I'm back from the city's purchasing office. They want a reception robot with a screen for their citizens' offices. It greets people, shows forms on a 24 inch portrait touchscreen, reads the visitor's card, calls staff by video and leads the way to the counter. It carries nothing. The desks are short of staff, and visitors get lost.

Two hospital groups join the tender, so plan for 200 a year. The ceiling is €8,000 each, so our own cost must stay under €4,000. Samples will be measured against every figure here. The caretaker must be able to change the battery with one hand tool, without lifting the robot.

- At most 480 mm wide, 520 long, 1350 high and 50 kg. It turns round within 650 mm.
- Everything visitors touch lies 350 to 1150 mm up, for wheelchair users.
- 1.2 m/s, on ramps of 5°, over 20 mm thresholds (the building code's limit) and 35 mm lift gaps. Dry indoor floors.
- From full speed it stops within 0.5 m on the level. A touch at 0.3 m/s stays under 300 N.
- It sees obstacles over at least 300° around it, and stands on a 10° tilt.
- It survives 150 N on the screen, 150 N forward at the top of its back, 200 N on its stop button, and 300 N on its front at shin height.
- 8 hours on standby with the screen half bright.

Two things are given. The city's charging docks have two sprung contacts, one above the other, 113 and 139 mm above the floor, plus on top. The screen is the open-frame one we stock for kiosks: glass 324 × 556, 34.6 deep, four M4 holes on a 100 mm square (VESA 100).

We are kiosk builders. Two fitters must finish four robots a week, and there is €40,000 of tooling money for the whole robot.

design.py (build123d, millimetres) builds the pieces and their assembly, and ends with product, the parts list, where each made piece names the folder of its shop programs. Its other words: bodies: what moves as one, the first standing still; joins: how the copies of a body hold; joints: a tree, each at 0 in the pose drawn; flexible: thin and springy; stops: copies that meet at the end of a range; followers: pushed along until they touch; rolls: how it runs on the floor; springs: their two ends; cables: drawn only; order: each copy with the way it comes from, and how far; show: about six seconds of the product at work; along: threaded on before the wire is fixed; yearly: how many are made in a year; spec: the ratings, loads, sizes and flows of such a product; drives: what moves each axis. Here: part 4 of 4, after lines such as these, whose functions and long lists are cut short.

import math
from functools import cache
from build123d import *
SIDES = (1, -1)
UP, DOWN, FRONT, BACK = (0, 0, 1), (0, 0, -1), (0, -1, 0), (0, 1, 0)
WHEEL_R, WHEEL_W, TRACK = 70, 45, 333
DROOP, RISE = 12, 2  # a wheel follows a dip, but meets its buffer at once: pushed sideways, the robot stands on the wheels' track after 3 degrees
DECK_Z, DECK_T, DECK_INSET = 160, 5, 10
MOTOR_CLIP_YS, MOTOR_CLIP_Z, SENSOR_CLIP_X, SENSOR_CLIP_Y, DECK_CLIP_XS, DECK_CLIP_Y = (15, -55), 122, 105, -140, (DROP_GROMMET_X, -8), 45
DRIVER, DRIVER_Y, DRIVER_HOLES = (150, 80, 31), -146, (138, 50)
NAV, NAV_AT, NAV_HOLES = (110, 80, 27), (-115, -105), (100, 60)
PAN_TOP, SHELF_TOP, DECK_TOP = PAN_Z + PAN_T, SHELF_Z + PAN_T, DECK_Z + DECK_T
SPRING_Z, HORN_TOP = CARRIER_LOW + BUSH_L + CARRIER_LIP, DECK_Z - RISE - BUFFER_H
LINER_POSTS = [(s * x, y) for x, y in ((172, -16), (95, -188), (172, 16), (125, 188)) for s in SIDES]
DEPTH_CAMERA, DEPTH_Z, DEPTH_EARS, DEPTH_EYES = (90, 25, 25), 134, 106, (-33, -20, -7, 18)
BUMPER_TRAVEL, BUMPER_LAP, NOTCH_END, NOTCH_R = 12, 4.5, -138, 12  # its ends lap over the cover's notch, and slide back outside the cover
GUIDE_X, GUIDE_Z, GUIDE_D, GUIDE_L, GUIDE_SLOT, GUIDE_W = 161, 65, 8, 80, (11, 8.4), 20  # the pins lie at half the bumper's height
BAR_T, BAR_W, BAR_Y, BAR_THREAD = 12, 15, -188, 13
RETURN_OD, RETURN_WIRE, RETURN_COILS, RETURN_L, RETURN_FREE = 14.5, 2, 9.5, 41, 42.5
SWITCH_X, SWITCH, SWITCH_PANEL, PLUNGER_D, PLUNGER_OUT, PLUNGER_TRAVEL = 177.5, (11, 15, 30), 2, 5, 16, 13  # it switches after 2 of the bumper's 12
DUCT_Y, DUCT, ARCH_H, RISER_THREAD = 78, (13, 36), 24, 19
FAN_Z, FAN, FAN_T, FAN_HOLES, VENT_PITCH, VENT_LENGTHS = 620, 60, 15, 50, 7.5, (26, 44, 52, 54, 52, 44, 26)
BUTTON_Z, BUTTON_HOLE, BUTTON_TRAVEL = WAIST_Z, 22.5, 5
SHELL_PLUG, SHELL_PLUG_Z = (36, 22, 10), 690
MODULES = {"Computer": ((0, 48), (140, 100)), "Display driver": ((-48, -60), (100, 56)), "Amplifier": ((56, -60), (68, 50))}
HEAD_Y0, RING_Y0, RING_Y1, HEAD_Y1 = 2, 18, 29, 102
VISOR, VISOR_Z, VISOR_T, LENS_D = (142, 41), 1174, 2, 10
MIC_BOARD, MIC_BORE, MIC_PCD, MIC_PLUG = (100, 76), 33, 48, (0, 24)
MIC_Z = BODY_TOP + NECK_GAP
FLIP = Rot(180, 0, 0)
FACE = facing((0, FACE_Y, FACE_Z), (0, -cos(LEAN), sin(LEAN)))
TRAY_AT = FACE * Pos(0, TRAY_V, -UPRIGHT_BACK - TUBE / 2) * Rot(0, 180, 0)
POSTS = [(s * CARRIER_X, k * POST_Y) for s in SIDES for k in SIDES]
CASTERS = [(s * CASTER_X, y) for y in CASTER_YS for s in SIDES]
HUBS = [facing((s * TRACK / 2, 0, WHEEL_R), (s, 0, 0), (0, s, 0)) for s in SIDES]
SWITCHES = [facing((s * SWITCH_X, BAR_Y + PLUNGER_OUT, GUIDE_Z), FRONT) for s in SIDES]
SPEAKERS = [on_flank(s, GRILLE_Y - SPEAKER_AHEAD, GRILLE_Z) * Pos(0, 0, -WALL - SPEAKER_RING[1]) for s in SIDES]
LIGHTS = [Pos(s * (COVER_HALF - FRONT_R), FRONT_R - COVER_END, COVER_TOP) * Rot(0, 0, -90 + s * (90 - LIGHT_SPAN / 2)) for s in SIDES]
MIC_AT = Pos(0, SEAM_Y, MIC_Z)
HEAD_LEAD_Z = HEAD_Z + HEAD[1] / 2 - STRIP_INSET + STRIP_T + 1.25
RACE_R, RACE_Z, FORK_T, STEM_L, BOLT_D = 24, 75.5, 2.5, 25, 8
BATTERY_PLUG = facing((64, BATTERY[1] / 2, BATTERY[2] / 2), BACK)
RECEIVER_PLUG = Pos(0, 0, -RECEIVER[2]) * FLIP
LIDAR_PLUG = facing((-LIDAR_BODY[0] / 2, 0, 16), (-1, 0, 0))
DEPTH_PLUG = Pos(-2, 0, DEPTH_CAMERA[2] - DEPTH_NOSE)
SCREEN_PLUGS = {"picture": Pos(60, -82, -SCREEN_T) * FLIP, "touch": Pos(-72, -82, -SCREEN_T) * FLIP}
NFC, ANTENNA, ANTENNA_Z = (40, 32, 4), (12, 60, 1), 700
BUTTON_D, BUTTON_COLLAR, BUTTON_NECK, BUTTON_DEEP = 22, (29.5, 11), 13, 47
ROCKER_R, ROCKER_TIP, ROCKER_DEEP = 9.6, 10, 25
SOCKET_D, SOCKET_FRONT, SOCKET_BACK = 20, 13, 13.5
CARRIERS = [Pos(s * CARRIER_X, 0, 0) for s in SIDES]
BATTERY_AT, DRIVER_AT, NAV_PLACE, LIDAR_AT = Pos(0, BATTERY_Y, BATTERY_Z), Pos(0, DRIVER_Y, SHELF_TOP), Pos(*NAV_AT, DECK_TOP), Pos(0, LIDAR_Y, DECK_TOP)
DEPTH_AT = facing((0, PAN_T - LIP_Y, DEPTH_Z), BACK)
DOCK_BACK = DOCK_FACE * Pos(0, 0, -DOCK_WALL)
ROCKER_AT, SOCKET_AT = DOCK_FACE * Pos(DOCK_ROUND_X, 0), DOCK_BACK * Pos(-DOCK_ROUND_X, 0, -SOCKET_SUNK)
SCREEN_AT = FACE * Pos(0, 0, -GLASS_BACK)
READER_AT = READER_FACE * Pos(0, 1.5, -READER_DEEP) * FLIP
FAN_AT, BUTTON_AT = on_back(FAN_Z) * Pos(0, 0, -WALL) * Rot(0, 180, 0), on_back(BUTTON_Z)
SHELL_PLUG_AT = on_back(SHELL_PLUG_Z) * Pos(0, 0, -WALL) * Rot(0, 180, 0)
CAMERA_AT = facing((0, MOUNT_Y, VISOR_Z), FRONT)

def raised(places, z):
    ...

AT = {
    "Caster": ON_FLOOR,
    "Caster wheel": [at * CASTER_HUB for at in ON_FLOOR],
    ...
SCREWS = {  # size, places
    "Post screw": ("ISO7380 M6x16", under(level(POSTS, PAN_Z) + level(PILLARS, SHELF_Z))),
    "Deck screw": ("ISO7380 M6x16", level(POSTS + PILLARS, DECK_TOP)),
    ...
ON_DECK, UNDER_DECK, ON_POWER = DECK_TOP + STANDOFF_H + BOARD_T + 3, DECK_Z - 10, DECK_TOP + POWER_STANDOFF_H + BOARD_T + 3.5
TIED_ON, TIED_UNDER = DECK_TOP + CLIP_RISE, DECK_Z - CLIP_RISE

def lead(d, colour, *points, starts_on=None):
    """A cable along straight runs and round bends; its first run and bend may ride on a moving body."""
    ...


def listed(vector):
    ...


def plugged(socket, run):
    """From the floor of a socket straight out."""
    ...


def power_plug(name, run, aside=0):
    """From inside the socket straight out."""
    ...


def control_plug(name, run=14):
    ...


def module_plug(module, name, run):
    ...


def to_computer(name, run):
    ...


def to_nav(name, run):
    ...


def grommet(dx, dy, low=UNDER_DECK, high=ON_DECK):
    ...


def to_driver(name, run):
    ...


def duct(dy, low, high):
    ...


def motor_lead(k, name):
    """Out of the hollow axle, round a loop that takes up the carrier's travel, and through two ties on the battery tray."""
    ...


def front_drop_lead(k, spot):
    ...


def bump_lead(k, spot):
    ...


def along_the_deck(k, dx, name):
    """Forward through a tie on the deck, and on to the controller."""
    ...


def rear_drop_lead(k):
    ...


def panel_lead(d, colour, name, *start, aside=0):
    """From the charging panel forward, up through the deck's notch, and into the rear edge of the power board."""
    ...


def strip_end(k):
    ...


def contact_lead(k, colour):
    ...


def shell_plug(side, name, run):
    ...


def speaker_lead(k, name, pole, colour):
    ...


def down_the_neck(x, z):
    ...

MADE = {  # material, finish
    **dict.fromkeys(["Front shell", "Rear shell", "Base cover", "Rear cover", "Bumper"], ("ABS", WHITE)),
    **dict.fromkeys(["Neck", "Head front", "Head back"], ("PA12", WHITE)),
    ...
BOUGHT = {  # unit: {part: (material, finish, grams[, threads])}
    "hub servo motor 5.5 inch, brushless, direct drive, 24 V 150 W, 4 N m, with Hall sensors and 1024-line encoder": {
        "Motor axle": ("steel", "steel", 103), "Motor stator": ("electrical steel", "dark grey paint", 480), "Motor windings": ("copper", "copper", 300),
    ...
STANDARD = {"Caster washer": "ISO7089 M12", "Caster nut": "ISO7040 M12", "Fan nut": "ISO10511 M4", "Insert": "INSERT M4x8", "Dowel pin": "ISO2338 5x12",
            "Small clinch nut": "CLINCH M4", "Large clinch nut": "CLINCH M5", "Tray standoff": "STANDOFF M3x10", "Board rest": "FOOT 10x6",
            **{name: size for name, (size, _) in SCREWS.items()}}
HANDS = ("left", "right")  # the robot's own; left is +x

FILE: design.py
CASTER_NAMES = [f"{row} {hand} caster" for row in ("front", "rear") for hand in HANDS]
MOTOR_FIXED = ["Motor axle", "Motor stator", "Motor windings", "Motor encoder"]
MOTOR_TURNING = ["Motor hub", "Motor cover", "Motor magnets", "Motor tyre"]
GUIDES = ["Bumper guide-1", "Right bumper guide-1"]


def copies(name, *numbers):
    return [f"{name}-{n}" for n in numbers or range(1, len(SCREWS[name][1] if name in SCREWS else AT[name]) + 1)]


def pair(k):
    """The numbers of the two copies that side k has."""
    return 2 * k + 1, 2 * k + 2


def axis_of(place, sign=1):
    return listed(Plane(place).z_dir * sign)


def put(parts, way, travel=40):
    return {"put": parts.split(", ") if isinstance(parts, str) else parts, "from": list(way), "travel": travel}


def drive_in(name, *numbers, from_behind=False, travel=None):
    """Steps that put screws or nuts in along their own axes; in a tight place they are first brought in from behind."""
    size, places = SCREWS.get(name) or (None, AT[name])
    ways = {}
    for n in numbers or range(1, len(places) + 1):
        ways.setdefault(tuple(axis_of(places[n - 1])), []).append(f"{name}-{n}")
    return [{"put": names, "path": [listed(Vector(way) * 60), [0, 250, 0]]} if from_behind else put(names, way, travel or float(size.split("x")[1]) + 5) for way, names in ways.items()]


def hub_motor(k):
    """It goes in, and comes out, from below."""
    motor = [f"{name}-{k + 1}" for name in MOTOR_FIXED + MOTOR_TURNING] + copies("Bearing inner", *pair(k)) + copies("Bearing outer", *pair(k))
    return [put(motor, DOWN, 130), put(f"Axle cap-{k + 1}", DOWN, 45), *drive_in("Cap screw", *range(4 * k + 1, 4 * k + 5), travel=50)]


def wheel_unit(k):
    """The posts are pushed through the carrier and get their stop washers; the whole is then stood on the pan."""
    n, both = k + 1, pair(k)
    return [{"group": f"{HANDS[k]} slide", "steps": [
        {"put": [f"Wheel carrier-{n}"]}, put(copies("Bush", *both), DOWN, 65), put(f"Buffer stud-{n}, Buffer-{n}", UP, 25), put(copies("Guide post", *both), UP, 85), put(copies("Stop washer", *both), DOWN, 10)]},
        put(f"@{HANDS[k]} slide", UP, 60), *drive_in("Post screw", *both)]


BEHIND_FACE, OUT_OF_BACK = axis_of(TRAY_AT), axis_of(BUTTON_AT)
ORDER = [
    {"put": ["Chassis pan-1"]}, *drive_in("Small clinch nut", travel=10), *drive_in("Large clinch nut", 1, 2, 3, 4, travel=10),
    put("Battery tray-1", UP, 80), put("Battery pad-1", UP, 70), *drive_in("Cable clip", 1, 2, 3, 4, travel=15),
    put(copies("Drop sensor", 1, 2, 3, 4), DOWN), *drive_in("Drop sensor screw"), put(copies("Bump grommet"), UP, 15),
    *[put([f"Caster {part}-{n}" for part in ("stem", "fork", "wheel")], DOWN, 90) for n in range(1, 5)],
    put(copies("Caster washer"), UP, 20), put(copies("Caster nut"), UP, 20),
    put("Motor driver-1", UP, 80), *drive_in("Driver screw"),
    put("Depth camera-1, " + ", ".join(copies("Depth eye")), BACK), *drive_in("Depth camera screw"),
    put(copies("Deck pillar"), UP), *drive_in("Post screw", 5, 6, 7, 8),
    *wheel_unit(0), *wheel_unit(1), put(copies("Wheel spring"), UP, 70),
    {"group": "deck", "steps": [
        {"put": ["Deck-1"]}, put("Riser-1", UP), *drive_in("Riser screw"), put(copies("Dowel pin"), UP, 15), put(["Deck grommet-1", *copies("Drop grommet")], UP, 15),
        *drive_in("Cable clip", 5, 6, 7, 8, travel=15), put("Lidar-1", UP), *drive_in("Lidar screw"), put("Navigation computer-1", UP), *drive_in("Computer screw"),
        put(copies("Power standoff") + copies("Base standoff") + ["Board rest-1"], UP, 15), put("Controller board-1", UP), *drive_in("Base board screw", 5, 6, 7, 8),
        put(copies("Liner standoff", *range(1, len(LINER_POSTS) + 1)), UP, 15)]},
    put("@deck", UP, 60), *drive_in("Deck screw"), put("Power board-1", UP), *drive_in("Base board screw", 1, 2, 3, 4), *hub_motor(0), *hub_motor(1),
    *[{"group": f"corner light {n}", "steps": [{"put": [f"Corner light-{n}"]}, put(f"Corner strip-{n}", UP, 15)]} for n in (1, 2)],
    {"group": "base cover", "steps": [
        {"put": ["Base cover-1"]}, put("Panel frame-1", BACK, 90), put("Sensor panel-1", FRONT, 60),
        *[put(f"@corner light {n}", axis_of(at * Rot(0, -2.5, 0)), 30) for n, at in enumerate(LIGHTS, 1)]]},
    put("@base cover", FRONT, 350), *drive_in("Cover screw"),
    {"group": "bumper shell", "steps": [{"put": ["Bumper-1"]}, put("Bumper bar-1", BACK, 110)]},
    *[{"group": f"guide {n}", "steps": [{"put": [guide]}, put(f"Bump switch-{n}, Bump plunger-{n}", FRONT), put(f"Bumper spring-{n}", FRONT, 25)]} for n, guide in enumerate(GUIDES, 1)],
    {"group": "bumper", "steps": [{"put": ["@bumper shell"]}, *[step for n in (1, 2) for step in (put(f"@guide {n}", BACK, 70), put(f"Bumper pin-{n}", BACK, 95))]]},
    {"put": ["@bumper"], "path": [[0, -6, 0], [0, 0, -110]]}, *drive_in("Guide screw"),
    # Corner lights and bump switches are plugged in while the deck lies open. The trunk leads are plugged into the base, and stand up out of the riser.
    put("Slot liner-1", UP, 50), put("Rear slot liner-1", UP, 50), *drive_in("Liner screw"),
    {"group": "frame", "steps": [
        {"put": ["Body floor-1"]}, put(copies("Rear post"), UP), put("Rear sill-1", UP), put(copies("Side sill"), UP), put("Floor tie-1", UP),
        put(copies("Front lug") + copies("Rear lug"), UP), put(copies("Upright", 1, 2), UP), put("Top tube-1", UP), put(copies("Button hanger"), BACK),
        put(copies("Screen rail"), axis_of(FACE)), *drive_in("Rivet nut", travel=15), *drive_in("Cable clip", 9, travel=15)]},
    put("@frame", UP), *drive_in("Floor screw", from_behind=True),
    {"group": "screen", "steps": [{"put": ["Screen case-1", "Screen border-1", "Screen panel-1"]}, put("Screen gasket-1", axis_of(FACE))]},
    put("@screen", axis_of(FACE), 60), *drive_in("Screen screw"),
    {"group": "tray", "steps": [{"put": ["Electronics tray-1"]}, put(copies("Tray standoff"), axis_of(TRAY_AT, -1), 15), put([f"{name}-1" for name in MODULES], BEHIND_FACE), *drive_in("Tray board screw")]},
    put("@tray", BEHIND_FACE, 120), *drive_in("Tray screw"),
    {"group": "neck post", "steps": [
        {"put": ["Neck bracket-1"]}, put("Neck grommet-1", UP, 15), put("Neck post-1", UP), *drive_in("Neck post screw")]},
    put("@neck post", UP), *drive_in("Bracket screw"),
    *[{"group": f"block {n}", "steps": [{"put": [block]}, put(f"Insert-{n}", BACK, 15)]} for n, block in enumerate(copies("Side block", 1, 2, 3, 4) + copies("Chin block", 1, 2), 1)],
    {"group": "front shell", "steps": [
        {"put": ["Front shell-1"]}, *[put(f"@block {n}", BACK, 80) for n in range(1, 7)],
        *[step for n, at in enumerate(SPEAKERS, 1) for step in (put(f"Speaker ring-{n}", axis_of(at, -1)), put([f"Speaker {part}-{n}" for part in ("frame", "magnet", "cone")], axis_of(at, -1)),
                                                                put(f"Speaker box-{n}", axis_of(at, -1)), put(f"Antenna-{n}", axis_of(at, -1)))],
        *drive_in("Speaker screw", from_behind=True), put("Reader pad-1", FRONT), put("Card reader-1", axis_of(READER_AT)), put("Grille cloth-1", BACK, 70)]},
    put("@front shell", FRONT, 290), *drive_in("Front shell screw", travel=35),
    {"group": "neck", "steps": [{"put": ["Microphone board-1"]}, put("Microphone gasket-1", UP, 10), put("Neck-1", UP), *drive_in("Microphone screw")]}, put("@neck", UP),
    {"group": "camera", "steps": [{"put": ["Camera mount-1"]}, put("Camera-1, Camera lens-1", FRONT), *drive_in("Camera screw")]},
    put("@camera", UP), *drive_in("Neck screw"), put("Head back-1", BACK, 80),
    {"group": "light ring", "steps": [{"put": ["Light ring-1"]}, put("Head strip-1", FRONT, 20)]}, put("@light ring", FRONT),
    {"group": "head front", "steps": [{"put": ["Head front-1"]}, put("Head window-1", FRONT, 15)]}, put("@head front", FRONT), *drive_in("Head screw"),
    {"group": "rear shell", "steps": [
        {"put": ["Rear shell-1"]}, put(copies("Short boss", *range(1, 7)) + copies("Long boss", 1, 2), FRONT, 60), put("Shell plug-1", axis_of(SHELL_PLUG_AT)),
        put("Fan frame-1, Fan rotor-1", axis_of(FAN_AT)), *drive_in("Fan screw"), put(copies("Fan nut"), axis_of(FAN_AT), 15),
        put("Button body-1, Button head-1", OUT_OF_BACK), put("Button nut-1", axis_of(BUTTON_AT, -1), 20), put("Button contacts-1", axis_of(BUTTON_AT, -1), 20)]},
    put("@rear shell", BACK, 180), *drive_in("Rear shell screw"),
    {"group": "charging panel", "steps": [
        {"put": ["Charging panel-1"]}, put(copies("Charging contact"), BACK), *drive_in("Contact screw"), put("Dock receiver-1", FRONT, 20),
        put(copies("Terminal post"), FRONT, 20), put(copies("Ring terminal"), FRONT, 10), put(copies("Spring washer"), FRONT, 10), *drive_in("Terminal screw"),
        put("Main switch-1, Main rocker-1", BACK), put("Charge socket-1", FRONT), put("Socket nut-1", BACK, 20)]},
    {"group": "hatch", "steps": [{"put": ["Battery hatch-1"]}, *drive_in("Large clinch nut", 5, 6, 7, 8, travel=10), put("@charging panel", BACK), *drive_in("Panel screw")]},
    # The battery slides in from behind, with the robot on its wheels. Its lead and the panel's go last into the power board's rear edge, beside the fuses.
    put("Battery-1", BACK, 310), put("@hatch", BACK, 70), *drive_in("Hatch screw"),
    {"group": "rear cover", "steps": [{"put": ["Rear cover-1"]}, put(copies("Cover spacer", 1, 2), FRONT, 90)]}, put("@rear cover", BACK, 110), *drive_in("Rear cover screw"),
]
WELDS = [("Battery tray-1", "Chassis pan-1"), *[(name, "Top tube-1") for name in copies("Button hanger")],
         *[(name, "Body floor-1") for name in copies("Rear post") + copies("Side sill") + copies("Front lug") + copies("Rear lug") + ["Rear sill-1", "Floor tie-1"]],
         *[link for n in (1, 2) for link in ((f"Upright-{n}", f"Side sill-{n}"), (f"Upright-{n}", "Top tube-1"), (f"Rear post-{n}", "Top tube-1"), (f"Rear post-{n}", "Rear sill-1"),
                                             (f"Side sill-{n}", "Rear sill-1"), (f"Side sill-{n}", "Floor tie-1"), (f"Upright-{n}", "Screen rail-1"), (f"Upright-{n}", "Screen rail-2"))]]
BONDS = [*[(name, "Front shell-1") for name in copies("Side block", 1, 2, 3, 4) + copies("Chin block", 1, 2) + copies("Speaker ring", 1, 2) + copies("Antenna") + ["Reader pad-1", "Grille cloth-1"]],
         *[(name, "Rear shell-1") for name in copies("Short boss", *range(1, 7)) + copies("Long boss", 1, 2) + ["Shell plug-1"]],
         *[link for n in (1, 2) for link in ((f"Corner light-{n}", "Base cover-1"), (f"Corner strip-{n}", f"Corner light-{n}"))],
         ("Panel frame-1", "Base cover-1"), ("Sensor panel-1", "Panel frame-1"), ("Bumper bar-1", "Bumper-1"), ("Dock receiver-1", "Charging panel-1"), ("Battery pad-1", "Battery tray-1"), ("Board rest-1", "Deck-1"),
         *[(name, "Rear cover-1") for name in copies("Cover spacer", 1, 2)], *zip(copies("Cable clip"), 4 * ["Battery tray-1"] + 4 * ["Deck-1"] + ["Top tube-1"]),
         *zip(copies("Bush"), copies("Wheel carrier", 1, 1, 2, 2)),
         ("Screen gasket-1", "Screen border-1"), ("Microphone gasket-1", "Microphone board-1"), ("Card reader-1", "Reader pad-1"), ("Head strip-1", "Light ring-1"), ("Head window-1", "Head front-1")]
# The inserts are melted in; they are drawn at the size of their holes
PRESSED = [*zip(copies("Stop washer"), copies("Guide post")), *zip(copies("Large clinch nut"), 4 * ["Chassis pan-1"] + 4 * ["Battery hatch-1"]),
           *zip(copies("Insert"), copies("Side block", 1, 2, 3, 4) + copies("Chin block", 1, 2)), *[(pin, "Riser-1") for pin in copies("Dowel pin")],
           *[(nut, "Chassis pan-1") for nut in copies("Small clinch nut")], *[(name, "Electronics tray-1") for name in copies("Tray standoff")]]
CRIMPED = zip(copies("Rivet nut"), 2 * copies("Upright", 1, 2)[::-1] + copies("Rear lug") + copies("Button hanger") + 2 * copies("Rear post") + 2 * ["Top tube-1"])
SNAPPED = [("Main switch-1", "Charging panel-1"), *zip(copies("Bump switch", 1, 2), GUIDES), ("Neck grommet-1", "Neck bracket-1"),
           *[(name, "Chassis pan-1") for name in copies("Bump grommet")], *[(name, "Deck-1") for name in ["Deck grommet-1", *copies("Drop grommet")]]]

product = {
    "name": "Reception robot with a 24 inch touchscreen",
    "yearly": 200,
    "pieces": {
        **{name: {"folder": name.lower().replace(" ", "_"), "material": material, "finish": finish} for name, (material, finish) in MADE.items()},
        **{name: {"bought": unit, **dict(zip(("material", "finish", "grams", "threads"), facts)), **({"flexible": True} if "grommet" in name else {})}
           for unit, parts in BOUGHT.items() for name, facts in parts.items()},
        **{name: {"bought": size, **({"finish": "blackened steel"} if name in ("Cover screw", "Rear cover screw", "Liner screw") else {})} for name, size in STANDARD.items()},
    },
    "bodies": {
        "frame": ["Chassis pan-1"],
        **{f"{hand} carrier": [f"{name}-{k + 1}" for name in ["Wheel carrier", "Axle cap", "Buffer stud", "Buffer", *MOTOR_FIXED]] + copies("Bearing inner", *pair(k))
           + copies("Bush", *pair(k)) + copies("Cap screw", *pair(2 * k), *pair(2 * k + 1)) for k, hand in enumerate(HANDS)},
        **{f"{hand} wheel": [f"{name}-{k + 1}" for name in MOTOR_TURNING] + copies("Bearing outer", *pair(k)) for k, hand in enumerate(HANDS)},
        **{f"{name} {part}": [f"Caster {part}-{n}"] for n, name in enumerate(CASTER_NAMES, 1) for part in ("fork", "wheel")},
        "bumper": ["Bumper-1", "Bumper bar-1", *copies("Bumper pin")],
        **{f"{hand} bump plunger": [f"Bump plunger-{k + 1}"] for k, hand in enumerate(HANDS)},
        "stop button": ["Button head-1"], "rocker": ["Main rocker-1"], "fan": ["Fan rotor-1"],
    },
    "joins": [[*link, how] for how, links in (("weld", WELDS), ("glue", BONDS), ("press", PRESSED), ("crimp", CRIMPED), ("snap", SNAPPED)) for link in links],
    "joints": [
        *[{"name": f"{hand} suspension", "type": "slide", "on": "frame", "moves": f"{hand} carrier", "at": listed(at.position), "axis": list(UP), "range": [-DROOP, RISE]}
          for hand, at in zip(HANDS, raised(CARRIERS, WHEEL_R))],
        *[{"name": f"{hand} wheel", "type": "hinge", "on": f"{hand} carrier", "moves": f"{hand} wheel", "at": listed(at.position), "axis": [1, 0, 0]} for hand, at in zip(HANDS, HUBS)],
        *[{"name": f"{name} swivel", "type": "hinge", "on": "frame", "moves": f"{name} fork", "at": [*at, RACE_Z], "axis": list(UP)} for name, at in zip(CASTER_NAMES, CASTERS)],
        *[{"name": f"{name} wheel", "type": "hinge", "on": f"{name} fork", "moves": f"{name} wheel", "at": listed(at.position), "axis": [1, 0, 0]} for name, at in zip(CASTER_NAMES, AT["Caster wheel"])],
        {"name": "bumper", "type": "slide", "on": "frame", "moves": "bumper", "at": [0, BAR_Y, GUIDE_Z], "axis": list(BACK), "range": [0, BUMPER_TRAVEL]},
        *[{"name": f"{hand} bump plunger", "type": "slide", "on": "frame", "moves": f"{hand} bump plunger", "at": listed(at.position), "axis": list(BACK), "range": [0, PLUNGER_TRAVEL]}
          for hand, at in zip(HANDS, SWITCHES)],
        {"name": "stop button", "type": "slide", "on": "frame", "moves": "stop button", "at": listed(BUTTON_AT.position), "axis": axis_of(BUTTON_AT, -1), "range": [0, BUTTON_TRAVEL]},
        {"name": "main switch", "type": "hinge", "on": "frame", "moves": "rocker", "at": listed(ROCKER_AT.position), "axis": [1, 0, 0], "range": [0, 2 * ROCKER_TIP]},
        {"name": "fan", "type": "hinge", "on": "frame", "moves": "fan", "at": listed(FAN_AT.position), "axis": axis_of(FAN_AT)},
    ],
    "stops": [
        *[{"joint": f"{hand} suspension", "at": RISE, "between": [f"Buffer-{n}", "Deck-1"]} for n, hand in enumerate(HANDS, 1)],
        *[{"joint": f"{hand} suspension", "at": -DROOP, "between": [f"Wheel carrier-{n}", f"Stop washer-{2 * n}"]} for n, hand in enumerate(HANDS, 1)],
        {"joint": "bumper", "at": 0, "between": ["Bumper pin-1", "Bumper guide-1"]},
        {"joint": "bumper", "at": BUMPER_TRAVEL, "between": ["Bumper bar-1", "Bumper guide-1"]},
    ],
    "followers": [{"joint": f"{hand} bump plunger", "between": [f"Bump plunger-{k + 1}", "Bumper bar-1"], "toward": -1} for k, hand in enumerate(HANDS)],
    "springs": [
        *[{"copy": f"Wheel spring-{k + 1}", "from": [f"{HANDS[k // 2]} carrier", [*at, SPRING_Z]], "to": ["frame", [*at, DECK_Z]]} for k, at in enumerate(POSTS)],
        *[{"copy": f"Bumper spring-{n}", "from": ["bumper", listed(at.position)], "to": ["frame", listed((at * Pos(0, 0, RETURN_L)).position)]} for n, at in enumerate(AT["Bumper pin"], 1)],
    ],
    "rolls": {"along": list(FRONT), "wheels": [*[[f"{hand} wheel", f"Motor tyre-{n}"] for n, hand in enumerate(HANDS, 1)], *[[f"{name} wheel", f"Caster wheel-{n}"] for n, name in enumerate(CASTER_NAMES, 1)]]},
    # 1.2 m/s on 140 mm wheels is 982 degrees a second. The driver brakes and holds them electrically.
    "drives": [{"joint": f"{hand} wheel", "by": [f"Motor stator-{n}", f"Motor magnets-{n}"], "rated": 4, "peak": 10, "speed": 982, "brake": False} for n, hand in enumerate(HANDS, 1)],
    # Rails, all from the power board; on its XT plugs plus is pin 2, as moulded on them:
    #   25.6 V, 20 A peak: battery, 20 A fuse, two 30 A stop relays in series, motor driver. K2 and the small relay K3 close first and charge the driver through 22 ohm; then K1 bridges K3.
    #     Each of the driver's channels feeds one hub motor, and reads its Hall sensors and encoder (7 mm lead: three 1.5 mm2 and ten 0.14 mm2 cores).
    #   25.6 V, 4 A peak: 5 A fuse, both poles of the main switch in series, two 5 A converters.
    #   29.2 V, 8 A in: charge socket and dock contacts, each through an ideal diode (0.3 W), then a 10 A fuse. So the bare contacts are dead off the dock.
    #     The controller senses both ahead of their diodes, and leaves the stop relays open while the charger's lead is in.
    #   12 V body, 3 A and 4.5 A peak: up the riser to the computer, which feeds display driver and screen, amplifier and speakers, fan and head light, and at 5 V camera, touch, card reader
    #     and the microphone board, which makes its own 3.3 V.
    #   12 V base, 2 A: relay coils, navigation computer (lidar and depth camera on its USB) and controller, which makes 5 V for drop sensors and dock receiver,
    #     divides their signals down to 3.3 V, and switches the corner lights.
    #   Standby: the loads' ratings add to 46 W; with the backlight at half they take 42 W from the battery, and 90 % of its 410 Wh last 8.7 hours.
    # Stop, category 1 and without software: the button's first NC contact feeds the driver's quick-stop input, K3 and K1, its second K2. Pressing it opens K3 and makes the driver brake
    #   with 2.6 N m a wheel, which stops the robot from full speed in 0.4 m on a floor of friction 0.5. Down 5 degrees it would take 0.9 m and 1.5 s, so there the cut comes first and the robot creeps on. K1 and K2, each held 0.9 s by a capacitor, then cut the drives, either of them alone.
    #   Dropped, K2 puts 0.47 ohm across the driver: stopped, flat or switched off, the motors still brake, and on 5 degrees it only creeps.
    #   Pushed by hand, it moves slowly too.
    #   The controller can drop either channel, and at each start finds a welded relay by the driver's voltage. Bump switches and drop sensors are its inputs.
    # Speed: 1.2 m/s only forward, on mapped floor that lidar and depth camera see free for 2 m. Else, and over steps, 0.3 m/s, from which the drop sensors stop it before a caster leaves the floor. Backward at most 0.1 m/s.
    # Data: CAN from controller to driver, serial from controller to navigation computer, Ethernet from there to the computer behind the screen.
    "cables": [
        lead(6, "red", *plugged(BATTERY_AT * BATTERY_PLUG, 26), *power_plug("battery", 22)[::-1]),
        lead(6, "red", *power_plug("driver", 26), (78, -12, DECK_TOP + 23), (-3, -50, DECK_TOP + 23), *to_driver("power", DECK_TOP + 23 - SHELF_TOP - DRIVER[2])),
        lead(3, "yellow", *power_plug("halt", 14), (-1, -50, DECK_TOP + 9), *grommet(-5, 8, UNDER_DECK, DECK_TOP + 9)[::-1], *to_driver("halt", 10)),
        *[motor_lead(k, hand) for k, hand in enumerate(HANDS)],
        panel_lead(5, "red", "switch", ROCKER_AT * Pos(0, 0, -ROCKER_DEEP)),  # four cores
        panel_lead(5, "red", "socket", SOCKET_AT * Pos(0, 0, -SOCKET_BACK)),
        *[contact_lead(k, colour) for k, colour in enumerate(("red", "black"))],
        lead(5, "black", *power_plug("controller", 15), *control_plug("power", 15)),
        lead(4, "red", *power_plug("computer", 120), *to_nav("power", 30)),
        # The dock receiver's lead lies in a loop on the deck, so the hatch can be drawn back before it is unplugged.
        lead(3, "grey", *plugged(DOCK_BACK * RECEIVER_PLUG, 16), (-6, 189, DECK_TOP + 9), (-80, 189, TIED_ON), (-80, 150, TIED_ON), (DECK_CLIP_XS[1] - 2, 150, TIED_ON), *along_the_deck(1, -2, "dock")),
        lead(3, "blue", *to_driver("data", 10)[::-1], *grommet(4, 9), *control_plug("driver")),
        *[front_drop_lead(k, spot) for k, spot in enumerate(((8, 3, 142), (3, -3, 142)))],
        *[rear_drop_lead(k) for k in (0, 1)],
        *[bump_lead(k, spot) for k, spot in enumerate(((9, -3), (3, -9)))],
        lead(3.5, "black", plugged(DEPTH_AT * DEPTH_PLUG, 0)[0], *grommet(-4, -8, DEPTH_Z, DECK_TOP + 16), *to_nav("camera", 0)[1:]),
        lead(3.5, "black", *plugged(LIDAR_AT * LIDAR_PLUG, 21), *to_nav("lidar", 22)),
        lead(3.5, "blue", *to_nav("controller", 30)[::-1], *control_plug("computer")),
        lead(2.5, "white", *control_plug("light 1")[::-1], *strip_end(0)),
        lead(2.5, "white", *control_plug("light 2")[::-1], (50, -199, 186), (-55, -199, 186), (-85, -170, 190), *strip_end(1)),
        lead(5, "red", power_plug("body", 0)[0], *duct(-12, ON_POWER, 420), *to_computer("power", 50)),
        lead(5.5, "blue", to_nav("network", 0)[1], (NAV_AT[0] + 30, DUCT_Y - 1, DECK_TOP + 10), *duct(-1, DECK_TOP + 10, 420), *to_computer("network", 50)),
        # Stop button and fan part at the shell plug; their leads are long enough to stand the rear shell 0.5 m off.
        lead(4, "yellow", power_plug("stop", 0)[0], *duct(11, ON_POWER, 330), (-140, 66, 330), *shell_plug(-1, "stop", 122)[::-1]),
        lead(4, "yellow", *shell_plug(1, "stop", 18), (36, 46, SHELL_PLUG_Z + 5), *[BUTTON_AT * Pos(5, y, 8 - BUTTON_DEEP) for y in (-50, -13)]),
        lead(2, "red", *module_plug("Computer", "fan", 40), (-90, 50, 630), (-90, 66, 450), (-120, 66, 450), *shell_plug(-1, "fan", 102)[::-1]),
        lead(2, "red", *shell_plug(1, "fan", 32), *[FAN_AT * Pos(x, 0, 2) for x in (50, FAN / 2)]),
        lead(4, "black", *module_plug("Computer", "display", 20), *module_plug("Display driver", "in", 20)[::-1]),
        lead(3, "black", *module_plug("Computer", "amplifier", 16), *module_plug("Amplifier", "in", 16)[::-1]),
        lead(4, "grey", *module_plug("Display driver", "out", 26), TRAY_AT * Pos(-82, 95, 46), *plugged(SCREEN_AT * SCREEN_PLUGS["picture"], 69)[::-1]),
        lead(3, "black", *module_plug("Computer", "touch", 16), *plugged(SCREEN_AT * SCREEN_PLUGS["touch"], 59)[::-1]),
        lead(2.5, "grey", *module_plug("Computer", "reader", 30), TRAY_AT * Pos(-6, -150, 50), TRAY_AT * Pos(0, -150, -30), READER_AT * Pos(0, 0, 32), READER_AT * Pos(0, 0, NFC[2])),
        *[speaker_lead(k, hand, pole, colour) for k, hand in enumerate(HANDS) for pole, colour in zip(SIDES, ("red", "black"))],
        lead(3.5, "black", plugged(CAMERA_AT * FLIP, 0)[0], (0, 42, VISOR_Z), *down_the_neck(-1.5, VISOR_Z), (-56, 62, 950), (-56, 62, 680), *to_computer("camera", 40)),
        lead(2.5, "white", (2, RING_Y0 + 4, HEAD_LEAD_Z), *down_the_neck(2, HEAD_LEAD_Z), (-48, 66, 945), (-48, 66, 670), *to_computer("head light", 40)),
        lead(4, "grey", *[MIC_AT * Pos(*MIC_PLUG, z) for z in (0, -40)], (74, 72, MIC_Z - 40), (74, 72, 980), (50, 60, 680), *to_computer("microphones", 40)),  # six cores
        *[lead(1.2, "black", *[at * Pos(0, 5 - ANTENNA[1] / 2, z) for z in (-ANTENNA[2], -40)], *to_computer(f"{hand} antenna", 18)) for hand, at in zip(HANDS, AT["Antenna"])],
    ],
    "order": ORDER,
    "show": [
        {"light": True, "seconds": 0.5},
        {"move": {"roll": -150}, "seconds": 1},
        {"move": {f"{name} swivel": 180 for name in CASTER_NAMES}, "seconds": 0.8},
        {"move": {"roll": 600, "fan": 3600}, "seconds": 2.5},
        {"move": {"bumper": BUMPER_TRAVEL}, "seconds": 0.4},
        {"move": {"bumper": 0}, "seconds": 0.4},
    ],
    "spec": {"size": [428, 460, 1200], "grams": 45000, "volts": 25.6, "watts": 50, "run_hours": 8, "mates": [["Screen case-1", "VESA 100"]],  # watts with all but the drives at their ratings; hours on standby
             "loads": [{"on": "Screen panel-1", "newtons": 150, "way": axis_of(FACE, -1)}, {"on": "Head back-1", "newtons": 150, "way": list(FRONT)},
                       {"on": "Button body-1", "newtons": 200, "way": axis_of(BUTTON_AT, -1)}, {"on": "Bumper bar-1", "newtons": 300, "way": list(BACK)}]},
}
